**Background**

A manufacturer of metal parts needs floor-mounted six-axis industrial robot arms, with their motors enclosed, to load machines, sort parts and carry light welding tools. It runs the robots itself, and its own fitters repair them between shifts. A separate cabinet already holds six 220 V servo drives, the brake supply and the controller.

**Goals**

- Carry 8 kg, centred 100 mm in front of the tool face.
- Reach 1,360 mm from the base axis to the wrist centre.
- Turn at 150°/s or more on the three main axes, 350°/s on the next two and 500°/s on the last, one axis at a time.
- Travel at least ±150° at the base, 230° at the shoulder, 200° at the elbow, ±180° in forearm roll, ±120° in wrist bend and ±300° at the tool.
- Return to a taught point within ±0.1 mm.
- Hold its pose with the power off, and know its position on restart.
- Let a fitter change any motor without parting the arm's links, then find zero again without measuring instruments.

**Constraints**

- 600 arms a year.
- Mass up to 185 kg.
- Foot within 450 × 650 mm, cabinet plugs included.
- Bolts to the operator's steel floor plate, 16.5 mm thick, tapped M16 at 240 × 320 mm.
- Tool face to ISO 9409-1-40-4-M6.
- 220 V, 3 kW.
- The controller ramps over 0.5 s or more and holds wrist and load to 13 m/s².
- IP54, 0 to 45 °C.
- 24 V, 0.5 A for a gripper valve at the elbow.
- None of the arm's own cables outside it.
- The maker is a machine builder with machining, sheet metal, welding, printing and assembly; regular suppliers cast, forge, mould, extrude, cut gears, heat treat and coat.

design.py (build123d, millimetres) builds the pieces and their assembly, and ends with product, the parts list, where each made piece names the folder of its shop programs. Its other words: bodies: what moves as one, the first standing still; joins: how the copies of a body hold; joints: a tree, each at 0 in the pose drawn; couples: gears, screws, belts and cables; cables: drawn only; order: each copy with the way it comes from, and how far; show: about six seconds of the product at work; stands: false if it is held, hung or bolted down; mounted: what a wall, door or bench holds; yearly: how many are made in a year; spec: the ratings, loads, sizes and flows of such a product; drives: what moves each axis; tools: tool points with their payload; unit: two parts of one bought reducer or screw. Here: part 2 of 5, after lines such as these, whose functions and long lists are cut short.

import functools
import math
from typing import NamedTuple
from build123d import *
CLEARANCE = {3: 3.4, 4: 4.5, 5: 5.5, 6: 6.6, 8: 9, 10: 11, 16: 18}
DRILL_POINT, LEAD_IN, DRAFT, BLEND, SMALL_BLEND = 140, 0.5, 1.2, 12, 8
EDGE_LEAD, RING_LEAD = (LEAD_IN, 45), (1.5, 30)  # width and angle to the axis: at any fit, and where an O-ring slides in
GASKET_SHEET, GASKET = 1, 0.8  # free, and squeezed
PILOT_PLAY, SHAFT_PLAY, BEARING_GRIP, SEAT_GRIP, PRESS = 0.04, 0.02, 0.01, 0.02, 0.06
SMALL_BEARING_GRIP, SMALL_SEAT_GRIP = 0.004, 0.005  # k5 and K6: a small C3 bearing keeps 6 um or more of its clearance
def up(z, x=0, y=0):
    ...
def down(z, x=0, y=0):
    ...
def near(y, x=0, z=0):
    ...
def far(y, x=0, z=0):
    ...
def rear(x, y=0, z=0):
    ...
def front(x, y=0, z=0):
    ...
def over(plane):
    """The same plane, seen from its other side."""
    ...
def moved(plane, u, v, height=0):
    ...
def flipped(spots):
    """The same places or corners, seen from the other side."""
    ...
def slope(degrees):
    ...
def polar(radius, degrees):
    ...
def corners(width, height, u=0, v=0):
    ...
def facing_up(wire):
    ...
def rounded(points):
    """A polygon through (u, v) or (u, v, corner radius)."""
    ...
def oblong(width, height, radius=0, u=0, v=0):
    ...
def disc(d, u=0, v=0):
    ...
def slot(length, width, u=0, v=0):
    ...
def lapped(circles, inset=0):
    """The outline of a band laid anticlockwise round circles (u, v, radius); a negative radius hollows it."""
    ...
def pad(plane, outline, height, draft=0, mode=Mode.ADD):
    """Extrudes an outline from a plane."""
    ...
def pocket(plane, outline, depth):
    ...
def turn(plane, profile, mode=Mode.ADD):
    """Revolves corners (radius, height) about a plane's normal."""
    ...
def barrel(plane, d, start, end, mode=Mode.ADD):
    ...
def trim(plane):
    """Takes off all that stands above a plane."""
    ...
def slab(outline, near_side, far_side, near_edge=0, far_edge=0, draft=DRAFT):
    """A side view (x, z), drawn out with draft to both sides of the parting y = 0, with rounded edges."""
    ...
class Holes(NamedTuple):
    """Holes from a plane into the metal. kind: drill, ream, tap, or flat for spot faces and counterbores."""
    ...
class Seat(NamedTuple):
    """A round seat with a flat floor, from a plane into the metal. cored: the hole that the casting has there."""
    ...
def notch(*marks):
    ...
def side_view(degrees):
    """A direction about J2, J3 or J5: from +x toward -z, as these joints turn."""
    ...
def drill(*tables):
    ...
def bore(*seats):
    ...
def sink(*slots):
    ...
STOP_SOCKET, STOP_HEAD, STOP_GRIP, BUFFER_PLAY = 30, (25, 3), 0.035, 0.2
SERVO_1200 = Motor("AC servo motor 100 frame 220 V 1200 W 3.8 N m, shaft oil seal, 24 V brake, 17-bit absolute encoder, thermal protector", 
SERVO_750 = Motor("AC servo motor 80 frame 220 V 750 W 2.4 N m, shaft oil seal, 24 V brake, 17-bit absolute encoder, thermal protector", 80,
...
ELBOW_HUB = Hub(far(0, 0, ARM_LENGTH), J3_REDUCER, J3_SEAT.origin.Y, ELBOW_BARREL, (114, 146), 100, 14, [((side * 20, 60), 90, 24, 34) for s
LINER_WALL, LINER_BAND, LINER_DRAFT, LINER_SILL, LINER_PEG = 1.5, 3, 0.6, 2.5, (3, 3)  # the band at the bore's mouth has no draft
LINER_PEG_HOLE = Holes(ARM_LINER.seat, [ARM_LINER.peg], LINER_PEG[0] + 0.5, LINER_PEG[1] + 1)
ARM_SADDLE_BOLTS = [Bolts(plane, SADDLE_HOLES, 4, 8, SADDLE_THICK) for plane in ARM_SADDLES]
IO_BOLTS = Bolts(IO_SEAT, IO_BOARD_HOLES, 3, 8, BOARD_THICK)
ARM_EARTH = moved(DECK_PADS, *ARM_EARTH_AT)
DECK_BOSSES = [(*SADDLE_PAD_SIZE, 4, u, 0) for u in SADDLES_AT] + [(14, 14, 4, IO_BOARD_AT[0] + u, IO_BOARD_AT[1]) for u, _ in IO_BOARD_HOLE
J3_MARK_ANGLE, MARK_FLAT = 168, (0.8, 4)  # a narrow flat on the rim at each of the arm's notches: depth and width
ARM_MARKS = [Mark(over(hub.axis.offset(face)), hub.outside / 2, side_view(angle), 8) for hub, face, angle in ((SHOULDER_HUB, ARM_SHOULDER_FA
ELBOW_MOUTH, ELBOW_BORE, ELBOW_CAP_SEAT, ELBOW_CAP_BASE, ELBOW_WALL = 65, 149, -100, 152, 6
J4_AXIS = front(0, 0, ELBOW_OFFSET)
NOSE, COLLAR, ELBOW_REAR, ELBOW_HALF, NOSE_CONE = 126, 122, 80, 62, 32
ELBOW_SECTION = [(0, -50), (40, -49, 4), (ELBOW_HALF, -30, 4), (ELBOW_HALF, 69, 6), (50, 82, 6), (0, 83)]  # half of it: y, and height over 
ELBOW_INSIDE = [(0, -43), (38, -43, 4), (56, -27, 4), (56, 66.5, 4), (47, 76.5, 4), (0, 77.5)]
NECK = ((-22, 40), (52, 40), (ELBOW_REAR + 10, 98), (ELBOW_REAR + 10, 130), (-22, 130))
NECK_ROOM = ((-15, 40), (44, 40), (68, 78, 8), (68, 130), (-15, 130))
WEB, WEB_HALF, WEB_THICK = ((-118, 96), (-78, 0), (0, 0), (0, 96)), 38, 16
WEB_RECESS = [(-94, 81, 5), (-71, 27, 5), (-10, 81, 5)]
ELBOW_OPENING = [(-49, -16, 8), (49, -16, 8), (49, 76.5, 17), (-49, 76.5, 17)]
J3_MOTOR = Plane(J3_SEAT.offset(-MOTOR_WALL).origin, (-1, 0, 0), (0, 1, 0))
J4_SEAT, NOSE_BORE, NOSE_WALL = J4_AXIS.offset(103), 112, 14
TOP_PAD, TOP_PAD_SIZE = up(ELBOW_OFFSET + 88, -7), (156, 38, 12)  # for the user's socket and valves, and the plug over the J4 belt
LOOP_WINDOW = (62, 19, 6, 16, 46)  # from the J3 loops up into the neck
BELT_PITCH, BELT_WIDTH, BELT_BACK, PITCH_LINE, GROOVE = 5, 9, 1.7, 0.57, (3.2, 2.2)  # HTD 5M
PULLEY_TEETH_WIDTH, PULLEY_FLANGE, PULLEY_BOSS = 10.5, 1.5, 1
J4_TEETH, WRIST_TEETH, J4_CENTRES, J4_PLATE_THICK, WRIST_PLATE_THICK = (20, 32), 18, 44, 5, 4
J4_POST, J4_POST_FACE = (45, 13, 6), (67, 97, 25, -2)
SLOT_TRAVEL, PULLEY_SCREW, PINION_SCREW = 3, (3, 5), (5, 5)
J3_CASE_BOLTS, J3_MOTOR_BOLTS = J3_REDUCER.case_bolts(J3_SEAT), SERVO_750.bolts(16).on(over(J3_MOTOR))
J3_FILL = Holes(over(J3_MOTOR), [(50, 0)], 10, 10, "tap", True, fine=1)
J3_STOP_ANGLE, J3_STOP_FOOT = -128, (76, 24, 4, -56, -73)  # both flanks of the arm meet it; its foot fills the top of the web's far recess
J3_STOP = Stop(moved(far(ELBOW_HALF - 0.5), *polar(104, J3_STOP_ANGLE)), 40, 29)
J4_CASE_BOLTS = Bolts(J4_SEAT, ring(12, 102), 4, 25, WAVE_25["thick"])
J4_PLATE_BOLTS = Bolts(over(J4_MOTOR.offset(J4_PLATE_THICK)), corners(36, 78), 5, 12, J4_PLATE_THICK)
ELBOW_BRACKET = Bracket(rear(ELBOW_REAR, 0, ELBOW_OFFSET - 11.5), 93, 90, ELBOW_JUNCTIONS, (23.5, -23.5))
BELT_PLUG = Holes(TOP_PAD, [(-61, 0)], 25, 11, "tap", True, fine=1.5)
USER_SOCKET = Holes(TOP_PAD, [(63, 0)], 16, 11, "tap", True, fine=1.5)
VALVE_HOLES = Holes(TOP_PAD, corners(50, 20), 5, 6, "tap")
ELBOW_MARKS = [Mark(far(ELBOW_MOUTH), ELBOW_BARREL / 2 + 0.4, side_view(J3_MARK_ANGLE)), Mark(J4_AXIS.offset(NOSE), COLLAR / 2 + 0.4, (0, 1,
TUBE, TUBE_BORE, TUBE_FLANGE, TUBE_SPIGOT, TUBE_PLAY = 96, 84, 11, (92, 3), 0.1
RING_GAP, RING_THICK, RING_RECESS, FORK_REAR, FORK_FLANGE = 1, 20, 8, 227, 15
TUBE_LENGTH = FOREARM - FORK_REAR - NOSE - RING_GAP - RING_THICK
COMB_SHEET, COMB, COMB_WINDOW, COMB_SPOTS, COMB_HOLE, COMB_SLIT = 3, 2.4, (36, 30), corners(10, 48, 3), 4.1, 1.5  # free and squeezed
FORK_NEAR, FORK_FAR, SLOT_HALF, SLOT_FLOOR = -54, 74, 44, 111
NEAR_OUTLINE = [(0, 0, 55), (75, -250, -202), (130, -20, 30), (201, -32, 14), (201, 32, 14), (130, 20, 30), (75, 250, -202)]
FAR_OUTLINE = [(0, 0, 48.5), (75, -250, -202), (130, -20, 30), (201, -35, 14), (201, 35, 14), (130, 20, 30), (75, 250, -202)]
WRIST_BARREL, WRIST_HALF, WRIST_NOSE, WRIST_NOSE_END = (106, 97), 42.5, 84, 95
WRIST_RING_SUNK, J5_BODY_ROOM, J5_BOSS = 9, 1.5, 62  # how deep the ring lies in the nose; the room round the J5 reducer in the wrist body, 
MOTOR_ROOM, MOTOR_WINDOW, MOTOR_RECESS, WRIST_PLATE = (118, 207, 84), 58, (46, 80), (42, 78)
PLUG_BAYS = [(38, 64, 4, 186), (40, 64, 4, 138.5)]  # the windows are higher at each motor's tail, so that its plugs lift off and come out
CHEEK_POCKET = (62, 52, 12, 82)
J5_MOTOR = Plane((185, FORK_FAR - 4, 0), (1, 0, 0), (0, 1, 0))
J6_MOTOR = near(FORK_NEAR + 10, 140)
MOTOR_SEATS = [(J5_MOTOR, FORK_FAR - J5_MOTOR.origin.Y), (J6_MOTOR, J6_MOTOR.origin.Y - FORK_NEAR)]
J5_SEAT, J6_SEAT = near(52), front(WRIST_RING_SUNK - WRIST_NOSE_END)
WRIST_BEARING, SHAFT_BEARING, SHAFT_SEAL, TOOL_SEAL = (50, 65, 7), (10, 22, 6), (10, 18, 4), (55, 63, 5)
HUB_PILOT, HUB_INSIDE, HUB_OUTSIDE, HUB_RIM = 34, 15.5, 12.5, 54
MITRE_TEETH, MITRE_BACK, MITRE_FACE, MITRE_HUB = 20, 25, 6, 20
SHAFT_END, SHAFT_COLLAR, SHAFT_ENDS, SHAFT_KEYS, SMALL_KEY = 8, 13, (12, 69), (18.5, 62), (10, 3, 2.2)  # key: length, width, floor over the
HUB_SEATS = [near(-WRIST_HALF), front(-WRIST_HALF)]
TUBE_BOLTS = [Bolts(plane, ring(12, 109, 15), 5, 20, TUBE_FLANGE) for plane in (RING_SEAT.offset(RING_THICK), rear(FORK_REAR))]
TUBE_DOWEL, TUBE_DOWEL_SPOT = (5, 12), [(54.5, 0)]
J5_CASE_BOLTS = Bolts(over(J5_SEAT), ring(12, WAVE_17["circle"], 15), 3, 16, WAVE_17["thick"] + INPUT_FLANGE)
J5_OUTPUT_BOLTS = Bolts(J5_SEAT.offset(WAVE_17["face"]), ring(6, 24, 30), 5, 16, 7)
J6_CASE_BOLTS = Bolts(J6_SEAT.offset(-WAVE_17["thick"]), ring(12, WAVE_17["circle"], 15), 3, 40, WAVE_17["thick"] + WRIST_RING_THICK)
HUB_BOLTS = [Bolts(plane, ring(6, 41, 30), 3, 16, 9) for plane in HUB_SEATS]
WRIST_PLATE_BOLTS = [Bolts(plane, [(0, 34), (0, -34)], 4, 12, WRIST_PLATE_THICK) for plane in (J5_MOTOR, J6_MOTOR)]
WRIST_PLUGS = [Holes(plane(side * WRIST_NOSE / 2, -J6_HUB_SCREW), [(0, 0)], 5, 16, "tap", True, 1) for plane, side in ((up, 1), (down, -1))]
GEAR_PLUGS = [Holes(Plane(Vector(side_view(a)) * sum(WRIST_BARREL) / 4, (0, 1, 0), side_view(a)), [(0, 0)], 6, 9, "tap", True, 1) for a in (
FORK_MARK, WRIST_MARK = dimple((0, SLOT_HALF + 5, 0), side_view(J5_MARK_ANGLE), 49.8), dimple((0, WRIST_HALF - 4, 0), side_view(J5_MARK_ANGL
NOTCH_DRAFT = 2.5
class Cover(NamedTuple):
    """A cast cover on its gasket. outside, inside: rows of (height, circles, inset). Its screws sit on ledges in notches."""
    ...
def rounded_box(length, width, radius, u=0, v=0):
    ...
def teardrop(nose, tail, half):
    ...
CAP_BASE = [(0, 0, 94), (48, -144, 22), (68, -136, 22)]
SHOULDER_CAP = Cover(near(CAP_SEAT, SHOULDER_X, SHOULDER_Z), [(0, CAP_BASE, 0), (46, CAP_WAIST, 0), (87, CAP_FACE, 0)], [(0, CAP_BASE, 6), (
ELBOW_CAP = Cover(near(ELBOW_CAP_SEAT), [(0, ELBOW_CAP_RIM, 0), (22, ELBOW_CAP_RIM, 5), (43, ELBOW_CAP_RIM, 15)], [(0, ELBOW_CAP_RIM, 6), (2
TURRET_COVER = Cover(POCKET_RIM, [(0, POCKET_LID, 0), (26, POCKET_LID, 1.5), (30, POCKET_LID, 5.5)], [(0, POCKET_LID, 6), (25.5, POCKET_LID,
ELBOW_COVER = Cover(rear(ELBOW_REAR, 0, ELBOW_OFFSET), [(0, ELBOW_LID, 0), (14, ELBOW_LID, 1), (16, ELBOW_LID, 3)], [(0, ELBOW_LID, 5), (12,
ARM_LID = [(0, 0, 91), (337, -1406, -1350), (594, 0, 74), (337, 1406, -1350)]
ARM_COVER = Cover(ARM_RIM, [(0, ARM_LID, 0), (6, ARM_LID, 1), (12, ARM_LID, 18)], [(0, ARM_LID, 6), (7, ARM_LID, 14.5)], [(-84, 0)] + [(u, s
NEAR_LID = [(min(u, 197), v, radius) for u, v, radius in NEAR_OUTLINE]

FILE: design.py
NEAR_COVER = Cover(near(FORK_NEAR), [(0, NEAR_LID, 1), (5, NEAR_LID, 2)], [(0, teardrop(30, 199, 35), 0), (12, teardrop(24, 172, 27), 0), (17.5, teardrop(20, 157, 21), 0)], [(-47, 0), (93, 41), (93, -41), (198, 36), (198, -36)], 4, 12, 3.5, [(3, teardrop(36, 206, 40), 0), (22, teardrop(23, 156, 25), 0)], crown=(45, 36, 16))
FAR_TOP = [(0, 0, 36), (75, -250, -209), (130, -14, 30), (202, -30, 14), (202, 30, 14), (130, 14, 30), (75, 250, -209)]
# Its rear wall is steep, and stays 4 clear of the J5 motor's pulley with the motor at the end of its slots.
FAR_COVER = Cover(far(FORK_FAR), [(0, FAR_OUTLINE, 1), (9, FAR_OUTLINE, 1.5), (30.5, FAR_TOP, 5)], [(0, FAR_OUTLINE, 6), (8, FAR_OUTLINE, 6.5), (26, FAR_TOP, 8.5)], [(22, 41), (22, -41), (140, 42.5), (140, -42.5)], 4, 16, 7)

TURRET_SEATS = [
    Seat(J1_SEAT, J1_REDUCER.spigot[0], 15, J1_REDUCER.spigot[0] - 2 * IRON_STOCK, lead=RING_LEAD),
    Seat(down(CENTRE_BEARING_AT), CENTRE_BEARING[1] - BEARING_GRIP, CENTRE_BEARING[2], 52),
    Seat(down(CENTRE_BEARING_AT + CENTRE_BEARING[2]), CENTRE_SEAL[1], CENTRE_SEAL[2] + 1, 52),
    Seat(over(J1_MOTOR), SERVO_750.pilot, 15, SERVO_750.pilot - 2 * IRON_STOCK),
    Seat(J2_AXIS.offset(SHOULDER_MOUTH), DUST_SEALS["J2"], DUST_SEAT, SHOULDER_BORE),
    Seat(J2_SEAT.offset(IRON_STOCK), J2_REDUCER.flange[0] + 3, IRON_STOCK, J2_REDUCER.spigot[0] - 2 * IRON_STOCK, False),
    Seat(J2_SEAT, J2_REDUCER.spigot[0], 14, SERVO_1200.pilot - 2 * IRON_STOCK, lead=RING_LEAD),
    Seat(over(J2_MOTOR).offset(IRON_STOCK), 140, IRON_STOCK, SERVO_1200.pilot - 2 * IRON_STOCK, False),
    Seat(over(J2_MOTOR), SERVO_1200.pilot, 10, SERVO_1200.pilot - 2 * IRON_STOCK),
    SERVO_750.ring_seat(J1_MOTOR), SERVO_1200.ring_seat(J2_MOTOR),
    Seat(up(PINION_ROOM[1], J1_MOTOR.origin.X), PINION_POCKET[0], PINION_ROOM[1] - PINION_POCKET[1], 0, False), J2_STOP.face(2), GROMMET_SEAT,
]
TURRET_BRACKET_BOLTS = BRACKET_BOLTS.on(TURRET_BRACKET.plane)
TURRET_HOLES = [
    J1_CASE_BOLTS.tapped(), J1_MOTOR_BOLTS._replace(spots=J1_MOTOR_BOLTS.spots[1:3]).tapped(15), J1_MOTOR_BOLTS._replace(spots=J1_MOTOR_BOLTS.spots[::3]).tapped(), J2_CASE_BOLTS.tapped(), J2_MOTOR_BOLTS.tapped(10), J2_FILL, SHOULDER_CAP.bolts.tapped(), TURRET_COVER.bolts.tapped(), TURRET_BRACKET_BOLTS.tapped(POCKET_LIP),
    J2_STOP.socket(), GROMMET_BOLTS.tapped(), TURRET_CLIP_BOLTS.tapped(),
    Holes(up(GREASE_BOSS_TOP), [GREASE_BOSS], 16, 2, "flat", above=1), J1_FILL, Holes(J1_FILL.plane, [GREASE_BOSS], 9, 88, through=True),
    Holes(ACCESSORY_PAD, corners(50, 30), 6, 12, "tap"), *RIM_DIMPLES,
]
DECK_HOLES = [ARM_COVER.bolts.tapped(), *[bolts.tapped(ARM_WALL + 1.5) for bolts in (IO_BOLTS, EARTH_BOLT.on(ARM_EARTH), *ARM_SADDLE_BOLTS)]]
ARM_HOLES = [holes for hub in (SHOULDER_HUB, ELBOW_HUB) for holes in (hub.bolts.clear(), hub.drain())] + [LINER_PEG_HOLE, *DECK_HOLES]
ELBOW_SEATS = [
    Seat(far(ELBOW_MOUTH), DUST_SEALS["J3"], DUST_SEAT, ELBOW_BORE),
    Seat(J3_SEAT.offset(STOCK), J3_REDUCER.flange[0] + 2, STOCK, J3_REDUCER.spigot[0] - 2 * STOCK, False),
    Seat(J3_SEAT, J3_REDUCER.spigot[0], 14, SERVO_750.pilot - 2 * STOCK, lead=RING_LEAD),
    Seat(over(J3_MOTOR).offset(STOCK), 114, STOCK, SERVO_750.pilot - 2 * STOCK, False),
    Seat(over(J3_MOTOR), SERVO_750.pilot, 10, SERVO_750.pilot - 2 * STOCK),
    Seat(J4_AXIS.offset(NOSE), DUST_SEALS["J4"], DUST_SEAT, NOSE_BORE - 2 * STOCK),
    Seat(J4_AXIS.offset(NOSE - DUST_SEAT), NOSE_BORE, NOSE - DUST_SEAT + J4_SEAT.origin.X, WAVE_25["spigot"] - 2 * STOCK, False),
    Seat(J4_SEAT, WAVE_25["spigot"], NOSE_WALL, WAVE_25["spigot"] - 2 * STOCK),
    SERVO_750.ring_seat(J3_MOTOR), J3_STOP.face(2),
]
ELBOW_BRACKET_BOLTS = BRACKET_BOLTS.on(ELBOW_BRACKET.plane)
ELBOW_HOLES = [
    J3_CASE_BOLTS.tapped(), J3_MOTOR_BOLTS.tapped(10), J3_FILL, ELBOW_CAP.bolts.tapped(), ELBOW_COVER.bolts.tapped(), J4_CASE_BOLTS.tapped(), J4_PLATE_BOLTS.tapped(), ELBOW_BRACKET_BOLTS.tapped(12),
    J3_STOP.socket(), BELT_PLUG, USER_SOCKET, VALVE_HOLES,
]
FORK_SEATS = [
    Seat(near(FORK_NEAR), WRIST_BEARING[1] - SEAT_GRIP, WRIST_BEARING[2], WRIST_BEARING[1] - 6),
    Seat(far(FORK_FAR), WAVE_17["flange"] + 1, FORK_FAR - J5_SEAT.origin.Y, WAVE_17["spigot"] - 2 * STOCK, False),
    Seat(over(J5_SEAT), WAVE_17["spigot"], J5_SEAT.origin.Y - SLOT_HALF + 0.5, WAVE_17["spigot"] - 2 * STOCK),
    Seat(rear(FORK_REAR), TUBE_SPIGOT[0], TUBE_SPIGOT[1] + COMB, 70),
]
NEAR_COVER_HOLES = [NEAR_COVER.bolts._replace(spots=NEAR_COVER.spots[:3]).tapped(-FORK_NEAR - SLOT_HALF), NEAR_COVER.bolts._replace(spots=NEAR_COVER.spots[3:]).tapped()]
FORK_HOLES = [
    *NEAR_COVER_HOLES, FAR_COVER.bolts.tapped(), J5_CASE_BOLTS.tapped(8), *[bolts.tapped(10) for bolts in WRIST_PLATE_BOLTS], FORK_MARK,
    TUBE_BOLTS[1].tapped(), Holes(TUBE_BOLTS[1].plane, TUBE_DOWEL_SPOT, TUBE_DOWEL[0], TUBE_DOWEL[1] / 2, "ream"),
]
J5_BODY_FLOOR = J5_SEAT.origin.Y - WAVE_17["body"] - J5_BODY_ROOM
WRIST_SEATS = [
    Seat(HUB_SEATS[0], HUB_PILOT, HUB_INSIDE + 1, HUB_PILOT - 2 * STOCK),
    Seat(J5_OUTPUT_BOLTS.plane.offset(J5_OUTPUT_BOLTS.grip + 2), HUB_PILOT - 0.5, 2, 0, False),
    Seat(far(WRIST_HALF), WAVE_17["spigot"] + 2 * J5_BODY_ROOM, WRIST_HALF - J5_BODY_FLOOR, 0, False),
    Seat(far(J5_BODY_FLOOR), WAVE_17["output"], J5_BODY_FLOOR - J5_OUTPUT_BOLTS.plane.origin.Y, 0),
    Seat(front(-WRIST_NOSE_END), WAVE_17["flange"] + 0.5, WRIST_RING_SUNK + WAVE_17["thick"], WAVE_17["back"] - 2 * STOCK, False),
    Seat(J6_CASE_BOLTS.plane, WAVE_17["back"], -J6_CASE_BOLTS.plane.origin.X - WRIST_HALF, HUB_PILOT - 2 * STOCK),
    Seat(HUB_SEATS[1], HUB_PILOT, HUB_INSIDE + 1, HUB_PILOT - 2 * STOCK),
]
WRIST_DATUM = Holes(over(J5_OUTPUT_BOLTS.plane), [(0, 0)], 6, J5_OUTPUT_BOLTS.grip, "ream", True)  # the near side is bored true to it
WRIST_HOLES = [*[bolts.tapped() for bolts in HUB_BOLTS], J5_OUTPUT_BOLTS.clear(), WRIST_DATUM, J6_CASE_BOLTS.tapped(), *WRIST_PLUGS, *GEAR_PLUGS, WRIST_MARK]


# ---------------------------------------------------------------- Castings: an outer body, with stock on the faces that are machined, less a room
# The A356 links (upper arm, elbow housing, tube, fork and wrist body) are heat treated to T6, 180 MPa yield, before they are machined; the covers stay as cast.
def drum_radius(z):
    return DRUM / 2 + (DRUM_TOP - z) * slope(DRAFT)


def lugs(bolts, d, depth):
    """Leaves metal in a room for the threads of these screws."""
    add([moved(bolts.plane, *spot, -depth) * Solid.make_cylinder(d / 2, depth + 2 * IRON_STOCK) for spot in bolts.spots], mode=Mode.SUBTRACT)


@functools.cache
def base_body(stock=0):
    with BuildPart() as box:
        pad(up(BASE_PARTING), oblong(200, BOX_WIDTH, 0, BOX_REAR - 80), BOX_TOP - BASE_PARTING, DRAFT)
        fillet(box.edges().filter_by(Axis.X).group_by(Axis.Z)[-1], 6)
        trim(rear(BOX_REAR + stock))
    with BuildPart() as part:
        pad(up(BASE_PARTING), oblong(FOOT, FOOT, FOOT_CORNER), FOOT_THICK - BASE_PARTING, 2)
        fillet(part.faces().sort_by(Axis.Z)[-1].edges(), 4)
        pad(down(BASE_PARTING), oblong(FOOT, FOOT, FOOT_CORNER), BASE_PARTING + stock, 2)
        pad(down(BASE_PARTING), oblong(DATUM_PAD[0], 26, 2, DATUM_PAD[1], FOOT / 2 - 7), BASE_PARTING + stock, 2)
        turn(up(0), [(0, BASE_PARTING), (drum_radius(BASE_PARTING), BASE_PARTING), (drum_radius(DRUM_TOP + stock), DRUM_TOP + stock), (0, DRUM_TOP + stock)])
        add(box.part)
        on_drum = lambda edge: all(abs(math.hypot(p.X, p.Y) - drum_radius(p.Z)) < 0.01 and p.Z > FOOT_THICK - 1 for p in edge.positions((0, 0.3, 1)))
        fillet([edge for edge in part.edges() if on_drum(edge) and edge.position_at(0.3).Z < BOX_TOP - 10], 10)
    return part.part


@functools.cache
def base_room():
    """Two rooms with the reducer's shelf between them, and the connector box.."""
    inner, (under, top) = lambda z: drum_radius(z) - DRUM_WALL, SHELF_WEB
    with BuildPart() as box:
        pad(PANEL.offset(-110), oblong(BOX_WIDTH - 2 * BOX_WALL - 7, BOX_TOP - BASE_PARTING - 2 * BOX_WALL, 8), 96)
        pad(PANEL.offset(-20), oblong(*PANEL_OPENING, 12), 30)
        turn(up(0), [(0, 0), (drum_radius(0), 0), (DRUM / 2, DRUM_TOP), (0, DRUM_TOP)], Mode.SUBTRACT)
        pad(J1_STOP.seat.offset(-STOP_SOCKET - 12), slot(STOP_BOSS + 20, STOP_BOSS, -10), STOP_SOCKET + 16, mode=Mode.SUBTRACT)
    with BuildPart() as part:
        recess, lid = FLOOR_LID / 2 + 2 - IRON_STOCK, FLOOR_LID_SEAT.origin.Z - IRON_STOCK
        turn(up(0), [(0, -10), (recess, -10), (recess, lid), (inner(lid), lid), (inner(under), under, 8), (88, under), (78, SHELF_UNDER - IRON_STOCK), (0, SHELF_UNDER - IRON_STOCK)])
        for angle in (45, 135, 225, 315):
            pad(Plane((0, 0, 0), (*polar(1, angle), 0), (*polar(1, angle - 90), 0)).offset(-4.5), rounded([(86, under + 2), (86, under - 5), (170, under - 70), (170, under + 2)]), 9, mode=Mode.SUBTRACT)
        floor = SHELF_TOP - 4 + IRON_STOCK
        turn(up(0), [(0, floor), (70, floor), (70, SHELF_TOP + IRON_STOCK), (82, SHELF_TOP + IRON_STOCK), (94, top), (inner(top), top, 8), (inner(DRUM_TOP + 10), DRUM_TOP + 10), (0, DRUM_TOP + 10)])
        barrel(up(0), CABLE_TUBE_BORE, SHELF_UNDER - 10, SHELF_TOP + 10)
        add(box.part)
        pad(rear(130, 0, 90), oblong(124, 116, 20), 60)
        barrel(over(J1_DRAIN.plane), DRAIN_RIB, 0, DRUM / 2 - 70, Mode.SUBTRACT)
        pad(over(CLIP_POST_FACE), slot(*CLIP_POST), under + 2 - CLIP_POST_FACE.origin.Z, mode=Mode.SUBTRACT)
    return part.part


def make_base():
    with BuildPart() as part:
        add(base_body())
        add(base_room(), mode=Mode.SUBTRACT)
        trim(DATUM_FACE)
        barrel(up(SHELF_TOP), 200, 0, 10, Mode.SUBTRACT)
        barrel(down(SHELF_UNDER), 150, 0, 10, Mode.SUBTRACT)
        barrel(FLOOR_LID_SEAT, FLOOR_LID + 4, 0, 12, Mode.SUBTRACT)
        for side in RELIEF_SIDES:
            pad(side, oblong(80, FOOT_RELIEF[0], 0, -10), FOOT_RELIEF[1], mode=Mode.SUBTRACT)
        bore(*BASE_SEATS, J1_STOP_FACE)
        sink(CARRIER_SLOT)
        notch(BASE_MARK)
        drill(*BASE_HOLES)
    return part.part


def cove(radius=BLEND):
    """A blend's section: how far it stands out from the wall, at each height over the floor."""
    return [(radius * (1 - math.sin(math.radians(a))) - 0.8, radius * (1 - math.cos(math.radians(a))) - 0.8) for a in (15, 40, 60, 82)]

@functools.cache
def turret_body(stock=0):
    x, y = GREASE_BOSS
    boss_outline = [(x, y, 18), (x + 4, -66, 24)]
    with BuildPart() as blends:
        for outline in (boss_outline, rounded_box(124, 128, 12, -72, 34), rounded_box(188, 2 * POCKET_HALF, POCKET_EDGE, 66)):
            loft([up(PLATE_TOP + height) * lapped(outline, -out) for out, height in cove()])
        barrel(up(PLATE_UNDER), DRUM - 9, 0, 80, Mode.INTERSECT)
    with BuildPart() as motor_pocket:
        add(slab(POCKET, POCKET_HALF, POCKET_HALF, POCKET_EDGE, POCKET_EDGE))
        trim(POCKET_RIM.offset(stock))
    with BuildPart() as boss:
        pad(up(PLATE_TOP - 4), lapped(boss_outline), 90, DRAFT)
        trim(Plane((x, y, GREASE_BOSS_TOP), z_dir=(0, -slope(2), 1)))
        fillet(boss.faces().sort_by(Axis.Z)[-1].edges(), 4)
    with BuildPart() as part:
        under, skirt = PLATE_UNDER - stock, J1_SEAT.origin.Z - stock
        turn(up(0), [(0, skirt), (SKIRT / 2, skirt), (SKIRT / 2, under), (DRUM / 2, under), (DRUM / 2, PLATE_TOP, 4), (0, PLATE_CROWN)])
        add(slab(LUG, LUG_WIDTH / 2, LUG_WIDTH / 2, 2, 2))
        add(slab(PEDESTAL, -CAP_SEAT - 2, PEDESTAL_FAR, 0, 16))
        mouth, widest = SHOULDER_MOUTH + stock, SHOULDER / 2 + 1.2
        turn(J2_AXIS, [(0, CAP_SEAT + 2), (widest - 0.7, CAP_SEAT + 2), (widest, 0), (widest - mouth * slope(1), mouth), (0, mouth)])
        add(motor_pocket.part)
        pad(SHOULDER_CAP.seat.offset(CAP_SEAT), lapped(CAP_BASE, -1.3), stock - CAP_SEAT, DRAFT)
        add(boss.part)
        add(blends.part)
        pad(ACCESSORY_PAD.offset(-20), oblong(*PAD_SIZE, 6), 20 + stock, 2)
        wall = ACCESSORY_PAD.offset(ACCESSORY_PAD.origin.Y + POCKET_HALF)
        loft([wall.offset(height) * lapped(rounded_box(*PAD_SIZE, 6), -out) for out, height in cove(SMALL_BLEND)])
        for spot, d in ((J2_DUCT, DUCT), DUCT_BAY[:2]):
            turn(moved(J2_AXIS, *spot), [(0, 72), (d / 2 + 9, 72), (d / 2 + 8, SHOULDER_MOUTH - 0.5, 5), (0, SHOULDER_MOUTH - 0.5)])
        pad(J2_STOP.seat.offset(-22), disc(J2_STOP.d + 8), 24, 2)
    return part.part


@functools.cache
def turret_room():
    """The motor pocket, the pedestal and the shoulder barrel.."""
    motor_face = J2_MOTOR.origin.Y - IRON_STOCK
    with BuildPart() as post:
        wall = far(TURRET_WALL - POCKET_HALF, *TRUNK_POST_AT)
        pad(wall.offset(-2), oblong(*[size + 10 for size in TRUNK_POST]), 2)
        pad(wall, oblong(*TRUNK_POST, 3), TRUNK_POST_LENGTH, DRAFT)
        fillet(post.faces().filter_by(Axis.Y).sort_by(Axis.Y)[1].inner_wires()[0].edges(), 3)
        trim(TRUNK_POST_FACE)
    with BuildPart() as part:
        add(slab(POCKET_ROOM, POCKET_HALF - TURRET_WALL, POCKET_HALF - TURRET_WALL, 15, 15))
        trim(POCKET_RIM.offset(-POCKET_LIP))
        pad(POCKET_RIM.offset(-POCKET_LIP - 3), rounded(POCKET_OPENING), POCKET_LIP + 12)
        add(slab(PEDESTAL_ROOM, -CAP_SEAT - 11, PEDESTAL_FAR - TURRET_WALL, 0, 5))
        pad(near(72), oblong(40, 152, 6, -20, TURRET_FLOOR + 76), 92)
        barrel(J2_AXIS, SHOULDER_BORE, CAP_SEAT + 12, motor_face + 1)
        pad(SHOULDER_CAP.seat.offset(-14), lapped(CAP_BASE, 16), 22)
        barrel(J2_AXIS, SHOULDER + 1, motor_face, SHOULDER_MOUTH, Mode.SUBTRACT)
        lugs(SHOULDER_CAP.bolts, 15, 20)
        lugs(TURRET_COVER.bolts, 18, 20)
        pad(over(DUCT_MOUTH).offset(-IRON_STOCK), lapped(DUCT_BOSS), PEDESTAL_FAR - motor_face, mode=Mode.SUBTRACT)
        barrel(moved(J2_AXIS, *DUCT_BAY[0]), DUCT_BAY[1] + 14, DUCT_BAY[2] - 7, PEDESTAL_FAR, Mode.SUBTRACT)
        barrel(J2_STOP.seat, STOP_BOSS - 4, -STOP_SOCKET - 10, 0, Mode.SUBTRACT)
        barrel(up(TURRET_FLOOR - 5), 90, 0, CENTRE_BOSS_TOP - TURRET_FLOOR + 5, Mode.SUBTRACT)
        pad(over(J1_MOTOR).offset(-10), oblong(J1_MOTOR_PAD - 2, J1_MOTOR_PAD - 2, 20), 10 + IRON_STOCK, mode=Mode.SUBTRACT)
        add(post.part, mode=Mode.SUBTRACT)
        seat, spigot, pilot = J2_SEAT.origin.Y + IRON_STOCK, J2_REDUCER.spigot[0] / 2 - IRON_STOCK, SERVO_1200.pilot / 2 - IRON_STOCK
        turn(J2_AXIS, [(0, 40), (pilot, 40), (pilot, seat - 14), (spigot, seat - 14), (spigot, seat), (SHOULDER_BORE / 2, seat, 4), (SHOULDER_BORE / 2, SHOULDER_MOUTH + 8), (0, SHOULDER_MOUTH + 8)])
        barrel(moved(J2_AXIS, *J2_DUCT), DUCT, 40, SHOULDER_MOUTH - 6)
        barrel(moved(J2_AXIS, *DUCT_BAY[0]), *DUCT_BAY[1:], SHOULDER_MOUTH - 6)
    return part.part


@functools.cache
def turret_underside():
    """The gear chamber inside the skirt, and the hollow round it.."""
    low, chamber, motor = J1_SEAT.origin.Z - 8, J1_REDUCER.spigot[0] / 2 - IRON_STOCK, J1_MOTOR.origin.X
    x, y = GREASE_BOSS
    with BuildPart() as hollow:
        turn(up(0), [(SKIRT / 2, low), (DRUM / 2 - 10, low), (DRUM / 2 - 10, GEAR_ROOF, 6), (106, GEAR_ROOF, 5), (106, 270), (SKIRT / 2, 264)])
        barrel(up(0, motor), 104, PLATE_UNDER + 1, GEAR_ROOF + 2, Mode.SUBTRACT)
        pad(up(PLATE_UNDER + 1), lapped([(x, y, 20), (x, -90, 20)]), 32, mode=Mode.SUBTRACT)
    with BuildPart() as part:
        boss = CENTRE_BEARING_AT - IRON_STOCK
        turn(up(0), [(0, low), (chamber, low), (chamber, GEAR_ROOF, 5), (51, GEAR_ROOF), (47, boss), (26, boss), (26, CENTRE_BOSS_TOP + 4), (0, CENTRE_BOSS_TOP + 4)])
        barrel(up(0, motor), SERVO_750.pilot - 2 * IRON_STOCK, PINION_ROOM[1] + 1, J1_MOTOR.origin.Z + 8)
        barrel(up(0, motor), *PINION_ROOM, GEAR_ROOF)
        pad(up(262), lapped([(x, y, 11), (x, -80, 11)]), 18)
        add(hollow.part)
        barrel(up(0), SKIRT + 20, low - 4, low + 2)
    return part.part


def make_turret():
    with BuildPart() as part:
        add(turret_body())
        add(turret_room(), mode=Mode.SUBTRACT)
        add(turret_underside(), mode=Mode.SUBTRACT)
        pad(over(J1_MOTOR), oblong(J1_MOTOR_PAD, J1_MOTOR_PAD, 20), 10, mode=Mode.SUBTRACT)
        barrel(down(CENTRE_BEARING_AT), 104, 0, 6, Mode.SUBTRACT)
        pad(POCKET_RIM, oblong(*POCKET_SEAT), 10, mode=Mode.SUBTRACT)
        pad(DUCT_MOUTH, lapped(DUCT_BOSS, -IRON_STOCK), IRON_STOCK, mode=Mode.SUBTRACT)
        bore(*TURRET_SEATS)
        notch(*TURRET_MARKS)
        drill(*TURRET_HOLES)
    return part.part


def arm_section(along, half, inner):
    """The beam's section: a slightly ridged inner face with chamfered edges; the cover's face is cut later."""
    side = [(half - ARM_CHAMFER, inner + 1.2), (half, inner + 1.2 + ARM_CHAMFER), (half, 210)]
    return up(along) * rounded([(0, inner), *side, *[(-x, y) for x, y in side[::-1]]])


def box_section(along, half, inner):
    """The core inside the beam, with coved corners.."""
    under = DECK.offset(-ARM_WALL).origin
    deck, floor = under.Y - (along - under.Z) * slope(ARM_TILT), inner + 1.2 + ARM_WALL
    return up(along) * rounded([(x, y, ARM_COVE + 3 * (y < floor + 1)) for x, y in corners(2 * (half - ARM_WALL), deck - floor, 0, (deck + floor) / 2)])


@functools.cache
def arm_body(stock=0):
    with BuildPart() as part:
        loft([arm_section(*row) for row in ARM_ROWS])
        barrel(SHOULDER_HUB.axis, SHOULDER_HUB.outside, ARM_SHOULDER_FACE - stock, 205)
        radius, face = ELBOW_HUB.outside / 2, ARM_ELBOW_FACE - stock
        turn(ELBOW_HUB.axis, [(0, face), (radius, face), (radius, 95), (radius - 3, 135), (0, 135)])
        barrel(ELBOW_HUB.axis, ELBOW_HUB.trough[0] + 2 * min(stock, COVER_STOCK), ELBOW_HUB.face - 4 - stock, 80)
        trim(ARM_RIM.offset(stock))
    return part.part


@functools.cache
def arm_room():
    """The box, the tray over its deck, and the cups and troughs of the hubs.."""
    with BuildPart() as tray:
        pad(DECK, lapped(ARM_LID, ARM_LIP), 16)
        for boss in DECK_BOSSES:
            pad(DECK, oblong(*boss), (DECK_PADS.origin - DECK.origin).length + COVER_STOCK, mode=Mode.SUBTRACT)
        for hub in (SHOULDER_HUB, ELBOW_HUB):
            top, foot = hub.floor + hub.roof, hub.outside / 2 + ROOF_RAMP[0]
            turn(hub.axis, [(0, 50), (foot, 50), (foot, top - ROOF_RAMP[1]), (hub.outside / 2, top), (0, top)], Mode.SUBTRACT)
        pad(ARM_RIM.offset(-ROOF_UNDER_RIM), lapped(ARM_LID, ARM_LIP), 10)
    with BuildPart() as part:
        loft([box_section(*row) for row in ARM_ROWS])
        trim(down(ARM_BOX[0]))
        trim(up(ARM_BOX[1]))
        for hub in (SHOULDER_HUB, ELBOW_HUB):
            barrel(hub.axis, hub.outside + 4, 50, 200, Mode.SUBTRACT)
        add(tray.part)
        barrel(moved(DECK, CORE_HOLE_AT, 0), CORE_HOLE, -ARM_WALL - 2, 2)
        for hub in (SHOULDER_HUB, ELBOW_HUB):
            turn(hub.axis, hub.trough_section(COVER_STOCK))
            barrel(hub.axis, hub.cup_wall().cored, hub.face + hub.bolts.grip + STOCK, hub.floor + hub.roof + 10)
            for start, heading, width, length in hub.ports:
                mouth = moved(hub.axis, *start, hub.floor - 0.5 - PORT_HEIGHT / 2)
                pad(Plane(mouth.origin, side_view(heading + 90), side_view(heading)), slot(width, PORT_HEIGHT), length)
            pad(DECK.offset(-2 * ARM_WALL), lapped(hub.window), 2 * ARM_WALL + 8)
        barrel(SHOULDER_HUB.axis, J2_REDUCER.output[0] - 2 * STOCK, ARM_SHOULDER_FACE - 8, SHOULDER_HUB.face - STOCK)
    return part.part


def make_upper_arm():
    with BuildPart() as part:
        add(arm_body())
        add(arm_room(), mode=Mode.SUBTRACT)
        barrel(SHOULDER_HUB.axis, SHOULDER_HUB.trough[1] - 4, ARM_SHOULDER_FACE - 1, SHOULDER_HUB.face - 4, Mode.SUBTRACT)
        for length, width, radius, u, v in DECK_BOSSES:
            pad(DECK_PADS, oblong(length + 1, width + 1, radius, u, v), 4, mode=Mode.SUBTRACT)
        for hub in (SHOULDER_HUB, ELBOW_HUB):
            turn(hub.axis, hub.trough_section(), Mode.SUBTRACT)
            bore(*hub.seats(), hub.cup_wall())
            sink(hub.dowel_slot())
        for mark in ARM_MARKS:
            pocket(mark.plane, oblong(2 * MARK_FLAT[0], 32), MARK_FLAT[1])
        notch(*ARM_MARKS)
        drill(*ARM_HOLES)
    return part.part


def elbow_box(half_section, start, radius):
    """The box along J4, cut to a cone at its front."""
    with BuildPart() as part:
        pad(J4_AXIS.offset(-110), rounded(flipped(half_section + [(-y, *rest) for y, *rest in half_section[-2:0:-1]])), 110 + start)
        turn(J4_AXIS, [(0, start), (radius, start), (130, start - (130 - radius) / slope(NOSE_CONE)), (130, -120), (0, -120)], Mode.INTERSECT)
    return part.part


@functools.cache
def elbow_body(stock=0):
    with BuildPart() as web:
        foot = [(ELBOW_BARREL / 2 + height, WEB_HALF + out) for out, height in cove()]
        turn(far(0), foot + [(r, -y) for r, y in foot[::-1]])
        add(slab(WEB, WEB_HALF + BLEND, WEB_HALF + BLEND, 19, 19), mode=Mode.INTERSECT)
        add(slab(WEB, WEB_HALF, WEB_HALF, 8, 8))
        for side, outline in ((near, WEB_RECESS), (far, flipped(WEB_RECESS))):
            pad(over(side(0).offset(WEB_HALF + BLEND)), rounded(flipped(outline)), WEB_HALF + BLEND - WEB_THICK / 2, 3, Mode.SUBTRACT)
    with BuildPart() as part:
        mouth, seat, widest = ELBOW_MOUTH + stock, ELBOW_CAP_SEAT - stock, ELBOW_BARREL / 2 + 1.5
        turn(far(0), [(0, seat), (widest + seat * slope(2.3), seat), (widest, 0), (widest - mouth * slope(1), mouth), (0, mouth)])
        add(elbow_box(ELBOW_SECTION, NOSE - 2, COLLAR / 2 - 1))
        barrel(J4_AXIS, COLLAR, NOSE - 28, NOSE + stock)
        add(slab(NECK, ELBOW_HALF, ELBOW_HALF, 4, 4))
        add(web.part)
        pad(J3_STOP.seat.offset(4 - J3_STOP.seat.origin.Y), lapped([(0, 0, STOP_BOSS / 2 - 1), (*polar(-20, J3_STOP_ANGLE), 18)]), J3_STOP.seat.origin.Y - 2, DRAFT)
        pad(far(4), oblong(*J3_STOP_FOOT), WEB_HALF - 6, DRAFT)
        pad(TOP_PAD.offset(-9), oblong(*TOP_PAD_SIZE), 9 + stock)
        trim(rear(ELBOW_REAR + stock))
    return part.part


@functools.cache
def elbow_room():
    """The box for J4 and the barrel for J3.."""
    motor_face, wall = J3_MOTOR.origin.Y - STOCK, -J4_SEAT.origin.X - NOSE_WALL
    with BuildPart() as part:
        add(elbow_box(ELBOW_INSIDE, wall, 74))
        trim(rear(ELBOW_REAR - 12))
        pad(ELBOW_COVER.seat.offset(-14), rounded(ELBOW_OPENING), 20)
        pad(near(ELBOW_HALF - ELBOW_WALL), rounded(list(NECK_ROOM)), 2 * (ELBOW_HALF - ELBOW_WALL))
        turn(far(0), [(0, ELBOW_CAP_SEAT - 6), (60, ELBOW_CAP_SEAT - 6), (60, ELBOW_CAP_SEAT + 12), (70, ELBOW_CAP_SEAT + 12, 4), (73.5, motor_face + 1), (0, motor_face + 1)])
        barrel(far(0), ELBOW_BARREL + 1, motor_face, ELBOW_MOUTH, Mode.SUBTRACT)
        lugs(ELBOW_CAP.bolts, 15, 19)
        lugs(ELBOW_COVER.bolts, 11, 16)
        barrel(J3_STOP.seat, STOP_BOSS - 6, -STOP_SOCKET - 10, 0, Mode.SUBTRACT)
        posts = J4_PLATE_BOLTS
        for side in (1, -1):
            pad(posts.plane.offset(-35), oblong(*J4_POST, 0, side * posts.spots[0][1]), 35 + STOCK, mode=Mode.SUBTRACT)
        seat, spigot, pilot = J3_SEAT.origin.Y + STOCK, J3_REDUCER.spigot[0] / 2 - STOCK, SERVO_750.pilot / 2 - STOCK
        turn(far(0), [(0, -20), (pilot, -20), (pilot, seat - 14), (spigot, seat - 14), (spigot, seat), (ELBOW_BORE / 2, seat), (ELBOW_BORE / 2, ELBOW_MOUTH + 6), (0, ELBOW_MOUTH + 6)])
        pad(up(50), oblong(*LOOP_WINDOW), 46)
        seat, spigot = -J4_SEAT.origin.X + STOCK, WAVE_25["spigot"] / 2 - STOCK
        turn(J4_AXIS, [(0, wall - 2), (spigot, wall - 2), (spigot, seat), (NOSE_BORE / 2 - STOCK, seat), (NOSE_BORE / 2 - STOCK, NOSE + 6), (0, NOSE + 6)])
    return part.part


def make_elbow_housing():
    with BuildPart() as part:
        add(elbow_body())
        add(elbow_room(), mode=Mode.SUBTRACT)
        pad(J4_PLATE_BOLTS.plane, oblong(*J4_POST_FACE), 6, mode=Mode.SUBTRACT)
        bore(*ELBOW_SEATS)
        notch(*ELBOW_MARKS)
        drill(*ELBOW_HOLES)
    return part.part


@functools.cache
def fork_body(stock=0):
    with BuildPart() as flange:
        root = FORK_REAR - FORK_FLANGE
        barrel(rear(0), COLLAR, root - 2, FORK_REAR + stock)
        pad(near(COLLAR), rounded([(root, COLLAR / 2 + 1), (root - 1.4, 0), (root, -COLLAR / 2 - 1), (root - 5, -COLLAR), (root - 5, COLLAR)]), 2 * COLLAR, mode=Mode.SUBTRACT)
    with BuildPart() as part:
        loft([far(FORK_NEAR) * lapped(NEAR_OUTLINE), far(FORK_FAR) * lapped(FAR_OUTLINE)], ruled=True)
        if stock:
            pad(near(FORK_NEAR), lapped(NEAR_LID, 1), stock)
            pad(far(FORK_FAR), lapped(FAR_OUTLINE, 0.5), stock)
        add(flange.part)
        for side in (up, down):
            slot = [side(0).offset(z) * oblong(200 + 2 * z * slope(DRAFT), 2 * (SLOT_HALF + z * slope(DRAFT)), 8, SLOT_FLOOR - 100) for z in (0, 60)]
            loft(slot, ruled=True, mode=Mode.SUBTRACT)
    return part.part


@functools.cache
def fork_room():
    """The room for both wrist motors, with a window to each side.."""
    start, end, height = MOTOR_ROOM
    with BuildPart() as part:
        pad(far(J6_MOTOR.origin.Y + 10), oblong(end - start, height - 2, 6, (start + end) / 2), J5_MOTOR.origin.Y - J6_MOTOR.origin.Y - 20)
        pad(far(FORK_NEAR - 6), oblong(end - start - 1, MOTOR_WINDOW, 6, (start + end) / 2), FORK_FAR - FORK_NEAR + 12)
        for side, face, bay in zip((near(-20), far(20)), (FORK_NEAR, FORK_FAR), PLUG_BAYS):
            pad(side, oblong(*bay), abs(face) - 14)
        pad(far(SLOT_HALF + 8), oblong(*CHEEK_POCKET), FORK_FAR - SLOT_HALF - 2)
        barrel(rear(0), FORK_SEATS[3].cored, end - 4, FORK_REAR + 6)
        barrel(far(0), FORK_SEATS[0].cored, FORK_NEAR - 6, -SLOT_HALF + 2)
        barrel(far(0), FORK_SEATS[2].cored, SLOT_HALF - 2, FORK_FAR + 6)
        barrel(far(0), FORK_SEATS[1].d - 2 * STOCK, J5_SEAT.origin.Y + STOCK, FORK_FAR + 6)
    return part.part


def make_wrist_fork():
    with BuildPart() as part:
        add(fork_body())
        add(fork_room(), mode=Mode.SUBTRACT)
        for plane, depth in MOTOR_SEATS:
            pad(plane, oblong(*MOTOR_RECESS, 5), depth, mode=Mode.SUBTRACT)
        bore(*FORK_SEATS)
        drill(*FORK_HOLES)
    return part.part


@functools.cache
def wrist_body(stock=0):
    with BuildPart() as part:
        half = WRIST_HALF + 2 * SMALL_BLEND
        middle, rise = sum(WRIST_BARREL) / 4, (WRIST_BARREL[0] - WRIST_BARREL[1]) / 4 * half / WRIST_HALF
        turn(far(0), [(0, -half), (middle + rise, -half), (middle - rise, half), (0, half)])
        barrel(front(0), WRIST_NOSE, 0, WRIST_NOSE_END + stock)
        fillet(part.edges().filter_by(GeomType.BSPLINE), SMALL_BLEND)
        trim(far(WRIST_HALF + stock))
        trim(near(-WRIST_HALF - stock))
    return part.part


@functools.cache
def wrist_room():
    """The mitre gears' chamber.."""
    inside, pilot = WRIST_HALF - HUB_INSIDE, HUB_PILOT / 2 - STOCK
    with BuildPart() as part:
        turn(far(0), [(0, -inside), (44, -inside, 6), (42, inside + 1, 6), (0, inside + 1)])
        barrel(front(0), 62, inside, 60, Mode.SUBTRACT)
        floor = WRIST_SEATS[1].plane.origin.Y
        turn(far(0), [(0, floor), (J5_BOSS / 2 - 6, floor, 4), (J5_BOSS / 2 + 3, inside + 2), (0, inside + 2)], Mode.SUBTRACT)
        barrel(far(0), 2 * pilot, -WRIST_HALF - 6, -inside + 2)
        back = WAVE_17["back"] / 2 - STOCK
        turn(front(0), [(0, 20), (pilot, 20), (pilot, WRIST_HALF + STOCK), (back, WRIST_HALF + STOCK), (back, WRIST_NOSE_END + 6), (0, WRIST_NOSE_END + 6)])
    return part.part


def make_wrist_body():
    with BuildPart() as part:
        add(wrist_body())
        add(wrist_room(), mode=Mode.SUBTRACT)
        bore(*WRIST_SEATS)
        drill(*WRIST_HOLES)
    return part.part


def tube_profile():
    """Half a section of the forearm tube, from its inside at one end round the outside to the other."""
    spigot, height = (TUBE_SPIGOT[0] - TUBE_PLAY) / 2, TUBE_SPIGOT[1]
    end = [(TUBE_BORE / 2, -height), (spigot - LEAD_IN, -height), (spigot, LEAD_IN - height), (spigot, 0), (COLLAR / 2 - LEAD_IN, 0), (COLLAR / 2, LEAD_IN), (COLLAR / 2, TUBE_FLANGE), (TUBE / 2, TUBE_FLANGE, 2)]
    return end + [(r, TUBE_LENGTH - z, *rest) for r, z, *rest in end[::-1]]


def tube_holes():
    ends = (down(0), up(TUBE_LENGTH))
    return [TUBE_BOLTS[0].on(over(end)).clear() for end in ends] + [Holes(end, TUBE_DOWEL_SPOT, TUBE_DOWEL[0], TUBE_DOWEL[1] / 2 + 0.5, "ream") for end in ends]


def make_forearm_tube():
    with BuildPart() as part:
        turn(up(0), tube_profile())
        drill(*tube_holes())
    return part.part


# ---------------------------------------------------------------- Covers and their gaskets
def cover_outline(circles, inset):
    return lapped(circles, inset) if len(circles) > 1 else disc(2 * (circles[0][2] - inset))


def cover_rows(rows):
    return [up(height) * cover_outline(circles, inset) for height, circles, inset in rows]


def cover_body(cover, stock=0):
    """The outside, with a notch for each screw."""
    base = cover_rows(cover.outside[:1])[0]
    with BuildPart() as part:
        loft(cover_rows(cover.outside), ruled=not cover.smooth)
        if stock:
            pad(up(-stock), base, stock)
        if cover.dome:
            loft(cover_rows(cover.dome), ruled=True)
        if cover.crown:
            foot, top, height = cover.crown
            turn(up(0), [(0, 2), (foot, 2), (top, height, 5), (0, height)])
        for spot in cover.spots:
            outward = (base.outer_wire().closest_points(Vector(spot))[0] - Vector(spot)).normalized()
            notch = Plane((*spot, cover.ledge + 1.5), outward, (0, 0, 1))
            loft([notch.offset(z) * lapped([(u, 0, cover.notch + z * slope(NOTCH_DRAFT)) for u in (0, 12)]) for z in (0, cover.height)], ruled=True, mode=Mode.SUBTRACT)
    return part.part


def cover_room(cover, stock=0):
    """The inside, less a column under each notch.."""
    with BuildPart() as part:
        loft(cover_rows(cover.inside), ruled=not cover.smooth)
        pad(up(-stock - 1), cover_rows(cover.inside[:1])[0], stock + 1)
        if cover.crown:
            foot, top, height = cover.crown
            turn(up(0), [(0, -stock - 1), (foot - 7, -stock - 1), (foot - 7, 0), (top - 4, height - 5), (0, height - 5)])
        for spot, radius in cover.columns:
            turn(up(0, *spot), [(0, -stock - 2), (radius, -stock - 2), (radius, 0), (radius + cover.height * slope(NOTCH_DRAFT), cover.height), (0, cover.height)], Mode.SUBTRACT)
    return part.part

def make_cover(cover):
    with BuildPart() as part:
        add(cover_body(cover))
        add(cover_room(cover), mode=Mode.SUBTRACT)
        drill(*cover.holes())
    return part.part


def make_shoulder_cap():
    return make_cover(SHOULDER_CAP)


def make_elbow_cap():
    return make_cover(ELBOW_CAP)


def make_turret_cover():
    return make_cover(TURRET_COVER)


def make_elbow_cover():
    return make_cover(ELBOW_COVER)


def make_near_wrist_cover():
    return make_cover(NEAR_COVER)


def make_far_wrist_cover():
    return make_cover(FAR_COVER)


def make_arm_cover():
    return make_cover(ARM_COVER)


def make_gasket(outside, inside, bolts):
    """A frame of sheet rubber, with an eye at each screw."""
    eye = CLEARANCE[bolts.d] + 6.4
    with BuildPart() as part:
        pad(up(0), outside, GASKET_SHEET)
        pad(up(0), inside, GASKET_SHEET, mode=Mode.SUBTRACT)
        add([up(0, *spot) * Solid.make_cylinder(eye / 2, GASKET_SHEET) for spot in bolts.spots])
        drill(Holes(up(GASKET_SHEET), bolts.spots, CLEARANCE[bolts.d], GASKET_SHEET, through=True))
    return part.part


def make_cover_gasket(cover):
    _, circles, inset = cover.outside[0]
    opening = cover_outline(circles, inset + 8) - [disc(2 * radius, *spot) for spot, radius in cover.columns]
    return make_gasket(cover_outline(circles, inset), opening, cover.bolts)


def make_tube_gasket():
    with BuildPart() as part:
        barrel(up(0), TUBE_SPIGOT[0] - 0.6, 0, GASKET_SHEET)
        barrel(up(0), FORK_SEATS[3].cored, 0, GASKET_SHEET, Mode.SUBTRACT)
    return part.part


def make_cable_comb():
    """It seals the tube's front end, and grips the four wrist leads in keyholes so that their twist stays off the plugs."""
    with BuildPart() as part:
        barrel(up(0), TUBE_SPIGOT[0] - 0.6, 0, COMB_SHEET)
        pocket(up(COMB_SHEET), oblong(*COMB_WINDOW, 6), COMB_SHEET)
        for u, v in COMB_SPOTS:
            pocket(up(COMB_SHEET), oblong(COMB_SLIT, abs(v), 0, u, v / 2), COMB_SHEET)
        drill(Holes(up(COMB_SHEET), COMB_SPOTS, COMB_HOLE, COMB_SHEET, through=True))
    return part.part


def make_duct_grommet():
    """It holds the arm's two cables clear of the cored duct, where their loop round J2 begins."""
    with BuildPart() as part:
        barrel(up(0), GROMMET_SEAT.d, 0, GROMMET_THICK)
        for lane, d in zip(DUCT_LANES, (ARM_POWER, ARM_SIGNAL)):
            spot = Vector(lane) - Vector(J2_DUCT)
            barrel(Plane(spot), d - GROMMET_GRIP, 0, GROMMET_THICK, Mode.SUBTRACT)
            pad(Plane(spot, spot, (0, 0, 1)), oblong(GROMMET_SEAT.d / 2, GROMMET_SLIT, 0, GROMMET_SEAT.d / 4), GROMMET_THICK, mode=Mode.SUBTRACT)
    return part.part


def make_saddle_pad(size=SADDLE_PAD):
    with BuildPart() as part:
        pad(up(0), oblong(size[0], SADDLE_WIDTH), size[1])
    return part.part


def make_loop_guard():
    """It is pushed over the J2 reducer's body, and lies between the screw heads and the harness loop."""
    with BuildPart() as part:
        barrel(up(0), GUARD_RIM, 0, GUARD_THICK)
        barrel(up(0), J2_REDUCER.body[0] - GUARD_GRIP, 0, GUARD_THICK, Mode.SUBTRACT)
    return part.part


def liner_section(liner):
    """Round the outside from the bore's mouth, and back along the channel."""
    inner, outer, (low, high), lean = (liner.bore - GUARD_GRIP) / 2, liner.outside / 2, liner.heights, slope(LINER_DRAFT)
    left, right, wall = inner + (low - LINER_BAND) * lean, outer - high * lean, LINER_WALL
    outside = [(inner, low), (inner, low - LINER_BAND), (left, 0, TROUGH_CORNER), (right, 0, TROUGH_CORNER), (outer, high)]
    return outside + [(outer - wall, high, wall / 2), (right - wall, wall, TROUGH_CORNER - wall), (inner + low * lean + wall, wall, TROUGH_CORNER - wall), (inner + wall, low, wall / 2)]


def make_liner(liner):
    with BuildPart() as part:
        turn(up(0), liner_section(liner))
        pad(liner.gap_plane, liner.gap_outline, liner.outside / 2, mode=Mode.SUBTRACT)
        pad(down(LINER_WALL / 2, *liner.peg), disc(LINER_PEG[0]), LINER_PEG[1] + LINER_WALL / 2, 1)
    return part.part


def make_panel_gasket():
    return make_gasket(oblong(*PANEL_SIZE, 6), oblong(*PANEL_OPENING, 12), PANEL_BOLTS)


def make_floor_gasket():
    return make_gasket(disc(FLOOR_LID), disc(FLOOR_LID - 26), FLOOR_LID_BOLTS)


def make_lid_gasket():
    return make_gasket(oblong(*BATTERY_LID, 5), oblong(*BATTERY_OPENING, 3), LID_BOLTS)


# ---------------------------------------------------------------- Gears, pulleys and shafts, all
def key_height(width):
    return 0.4 * width


def keyway_depth(bore_d, width):
    return bore_d / 2 + key_height(width) + 0.3


def keyway(bore_d, width):
    """DIN 6885, on the +x side of a bore."""
    depth = keyway_depth(bore_d, width)
    return oblong(depth, width, 0, depth / 2)


def set_screw_seat(shaft, level, length):
    """Opposite the key, where a set screw of this length ends when its tip bears on the shaft."""
    return front(-shaft / 2 - length, 0, level)


def tooth_side(teeth, backlash=BACKLASH):
    """(radius, half the tooth's angle) at the root, and at three points of the 20 degree involute."""
    pitch, involute = GEAR_MODULE * teeth / 2, lambda angle: math.tan(angle) - angle
    base, root, tip = pitch * math.cos(math.radians(20)), pitch - 1.25 * GEAR_MODULE, pitch + GEAR_MODULE
    start = max(base, root + 0.1)
    half = lambda radius: math.degrees((math.pi * GEAR_MODULE - backlash) / 4 / pitch + involute(math.radians(20)) - involute(math.acos(base / radius)))
    return [(root, half(start))] + [(radius, half(radius)) for radius in (start, pitch, tip)]


def flank(points):
    return [Edge.make_line(*points[:2]), Edge.make_three_point_arc(*points[1:])]


def gear_outline(teeth):
    side, step, edges = tooth_side(teeth), 360 / teeth, []
    for k in range(teeth):
        rising, falling, following = ([polar(radius, n * step + way * half) for radius, half in side] for n, way in ((k, -1), (k, 1), (k + 1, -1)))
        edges += flank(rising) + flank(falling)
        edges.append(Edge.make_three_point_arc(rising[-1], polar(side[-1][0], k * step), falling[-1]))
        edges.append(Edge.make_three_point_arc(falling[0], polar(side[0][0], (k + 0.5) * step), following[0]))
    return facing_up(Wire(edges))


WHEEL_HOLES = [WHEEL_BOLTS.on(up(0)).clear(), WHEEL_BOLTS.on(up(0)).sunk(WHEEL_WIDTH - WHEEL_BOLTS.grip)]
PINION_SCREW_LEVEL = (PINION_WIDTH + PINION_HUB[1]) / 2
PINION_HOLES = [Holes(front(-PINION_HUB[0] / 2, 0, PINION_SCREW_LEVEL), [(0, 0)], PINION_SCREW[0], PINION_HUB[0] / 2 - 6, "tap", True)]


def gear_hub(hub, width):
    """With a fillet at its foot, where a sharp corner would crack in the quench."""
    radius = hub[0] / 2
    turn(up(0), [(0, 0), (radius + 1.5, 0), (radius + 1.5, width), (radius, width, HUB_FILLET), (radius, hub[1]), (0, hub[1])])


def make_centre_gear():
    with BuildPart() as part:
        pad(up(0), gear_outline(WHEEL_TEETH), WHEEL_WIDTH)
        gear_hub(WHEEL_HUB, WHEEL_WIDTH)
        bore(Seat(down(0), WHEEL_BORE, WHEEL_HUB[1], 0))
        drill(*WHEEL_HOLES)
    return part.part


def make_pinion():
    with BuildPart() as part:
        pad(up(0), gear_outline(PINION_TEETH), PINION_WIDTH)
        gear_hub(PINION_HUB, PINION_WIDTH)
        bore(Seat(up(PINION_HUB[1]), SERVO_750.shaft, PINION_HUB[1], 0))
        pad(up(0), keyway(SERVO_750.shaft, SERVO_750.key), PINION_HUB[1], mode=Mode.SUBTRACT)
        drill(*PINION_HOLES)
    return part.part


class Pulley(NamedTuple):
    """HTD 5M, with a boss and a flange at z = 0. The two pulleys of a belt have their flanges on opposite sides."""

    teeth: int
    bore: int
    key: int

    @property
    def radius(self):
        return self.teeth * BELT_PITCH / 2 / math.pi - PITCH_LINE

    @property
    def profile(self):
        boss, rim, teeth = (self.bore + self.key) / 2 + 1, self.radius + 2, PULLEY_BOSS + PULLEY_FLANGE
        return [(0, 0), (boss, 0), (boss, PULLEY_BOSS), (rim, PULLEY_BOSS), (rim, teeth), (self.radius, teeth), (self.radius, PULLEY_LENGTH), (0, PULLEY_LENGTH)]

    def screw_hole(self):
        return Holes(front(-self.radius, 0, PULLEY_BELT), [(0, 0)], PULLEY_SCREW[0], self.radius - self.bore / 2 + 2, "tap", True)


PULLEY_LENGTH = PULLEY_BOSS + PULLEY_FLANGE + PULLEY_TEETH_WIDTH
PULLEY_BELT = PULLEY_LENGTH - PULLEY_TEETH_WIDTH / 2
J4_DRIVER, J4_DRIVEN = Pulley(J4_TEETH[0], SERVO_200.shaft, SERVO_200.key), Pulley(J4_TEETH[1], WAVE_25["shaft"], WAVE_25["key"])
WRIST_PULLEY = Pulley(WRIST_TEETH, SERVO_150.shaft, SERVO_150.key)


def make_pulley(pulley):
    width, depth = GROOVE
    with BuildPart() as part:
        turn(up(0), pulley.profile)
        groove = Solid.extrude(slot(2 * depth + width, width, pulley.radius + width / 2), (0, 0, PULLEY_TEETH_WIDTH))
        with Locations((0, 0, PULLEY_BOSS + PULLEY_FLANGE)), PolarLocations(0, pulley.teeth):
            add(groove, mode=Mode.SUBTRACT)
        bore(Seat(down(0), pulley.bore, PULLEY_LENGTH, 0))
        bore(Seat(up(PULLEY_LENGTH), pulley.bore, 1, 0))
        pad(up(0), keyway(pulley.bore, pulley.key), PULLEY_LENGTH, mode=Mode.SUBTRACT)
        drill(pulley.screw_hole())
    return part.part


def make_j4_motor_pulley():
    return make_pulley(J4_DRIVER)


def make_j4_reducer_pulley():
    return make_pulley(J4_DRIVEN)


def make_wrist_pulley():
    return make_pulley(WRIST_PULLEY)


def shaft_profile():
    """z counts from the wrist centre. The collar takes the mitre gear's thrust to the inner bearing."""
    (start, end), tip, seat, collar = SHAFT_ENDS, (SHAFT_END - SHAFT_PLAY) / 2, (SHAFT_BEARING[0] + SMALL_BEARING_GRIP) / 2, SHAFT_COLLAR / 2
    inner, outer = WRIST_HALF - HUB_INSIDE, WRIST_HALF + HUB_OUTSIDE - 0.2
    return [(0, start), (tip - LEAD_IN, start), (tip, start + LEAD_IN), (tip, MITRE_BACK), (collar, MITRE_BACK), (collar, inner), (seat, inner), (seat, outer - LEAD_IN), (seat - LEAD_IN, outer), (tip, outer), (tip, end - LEAD_IN), (tip - LEAD_IN, end), (0, end)]


KEY_SEATS = [Plane((SMALL_KEY[2], 0, level), (0, 0, 1), (1, 0, 0)) for level in SHAFT_KEYS]


def make_mitre_shaft():
    with BuildPart() as part:
        turn(up(0), shaft_profile())
        for seat in KEY_SEATS:
            pad(seat, slot(*SMALL_KEY[:2]), SHAFT_END / 2, mode=Mode.SUBTRACT)
    return part.part


def hub_profile():
    pilot, journal, rim = (HUB_PILOT - PILOT_PLAY) / 2, (WRIST_BEARING[0] + BEARING_GRIP) / 2, HUB_OUTSIDE - 1
    return [(0, -HUB_INSIDE), (pilot - LEAD_IN, -HUB_INSIDE), (pilot, LEAD_IN - HUB_INSIDE), (pilot, 0), (journal - LEAD_IN, 0), (journal, LEAD_IN), (journal, rim), (HUB_RIM / 2, rim), (HUB_RIM / 2, HUB_OUTSIDE), (0, HUB_OUTSIDE)]


HUB_BORES = [Seat(plane, SHAFT_BEARING[1] - SMALL_SEAT_GRIP, SHAFT_BEARING[2], 0) for plane in (up(HUB_OUTSIDE), down(-HUB_INSIDE))] + [Seat(down(SHAFT_BEARING[2] - HUB_INSIDE), SHAFT_SEAL[1], HUB_OUTSIDE + HUB_INSIDE - 2 * SHAFT_BEARING[2], 0)]
HUB_HOLES = [HUB_BOLTS[0].on(up(0)).clear(), HUB_BOLTS[0].on(up(0)).sunk(HUB_OUTSIDE - HUB_BOLTS[0].grip)]
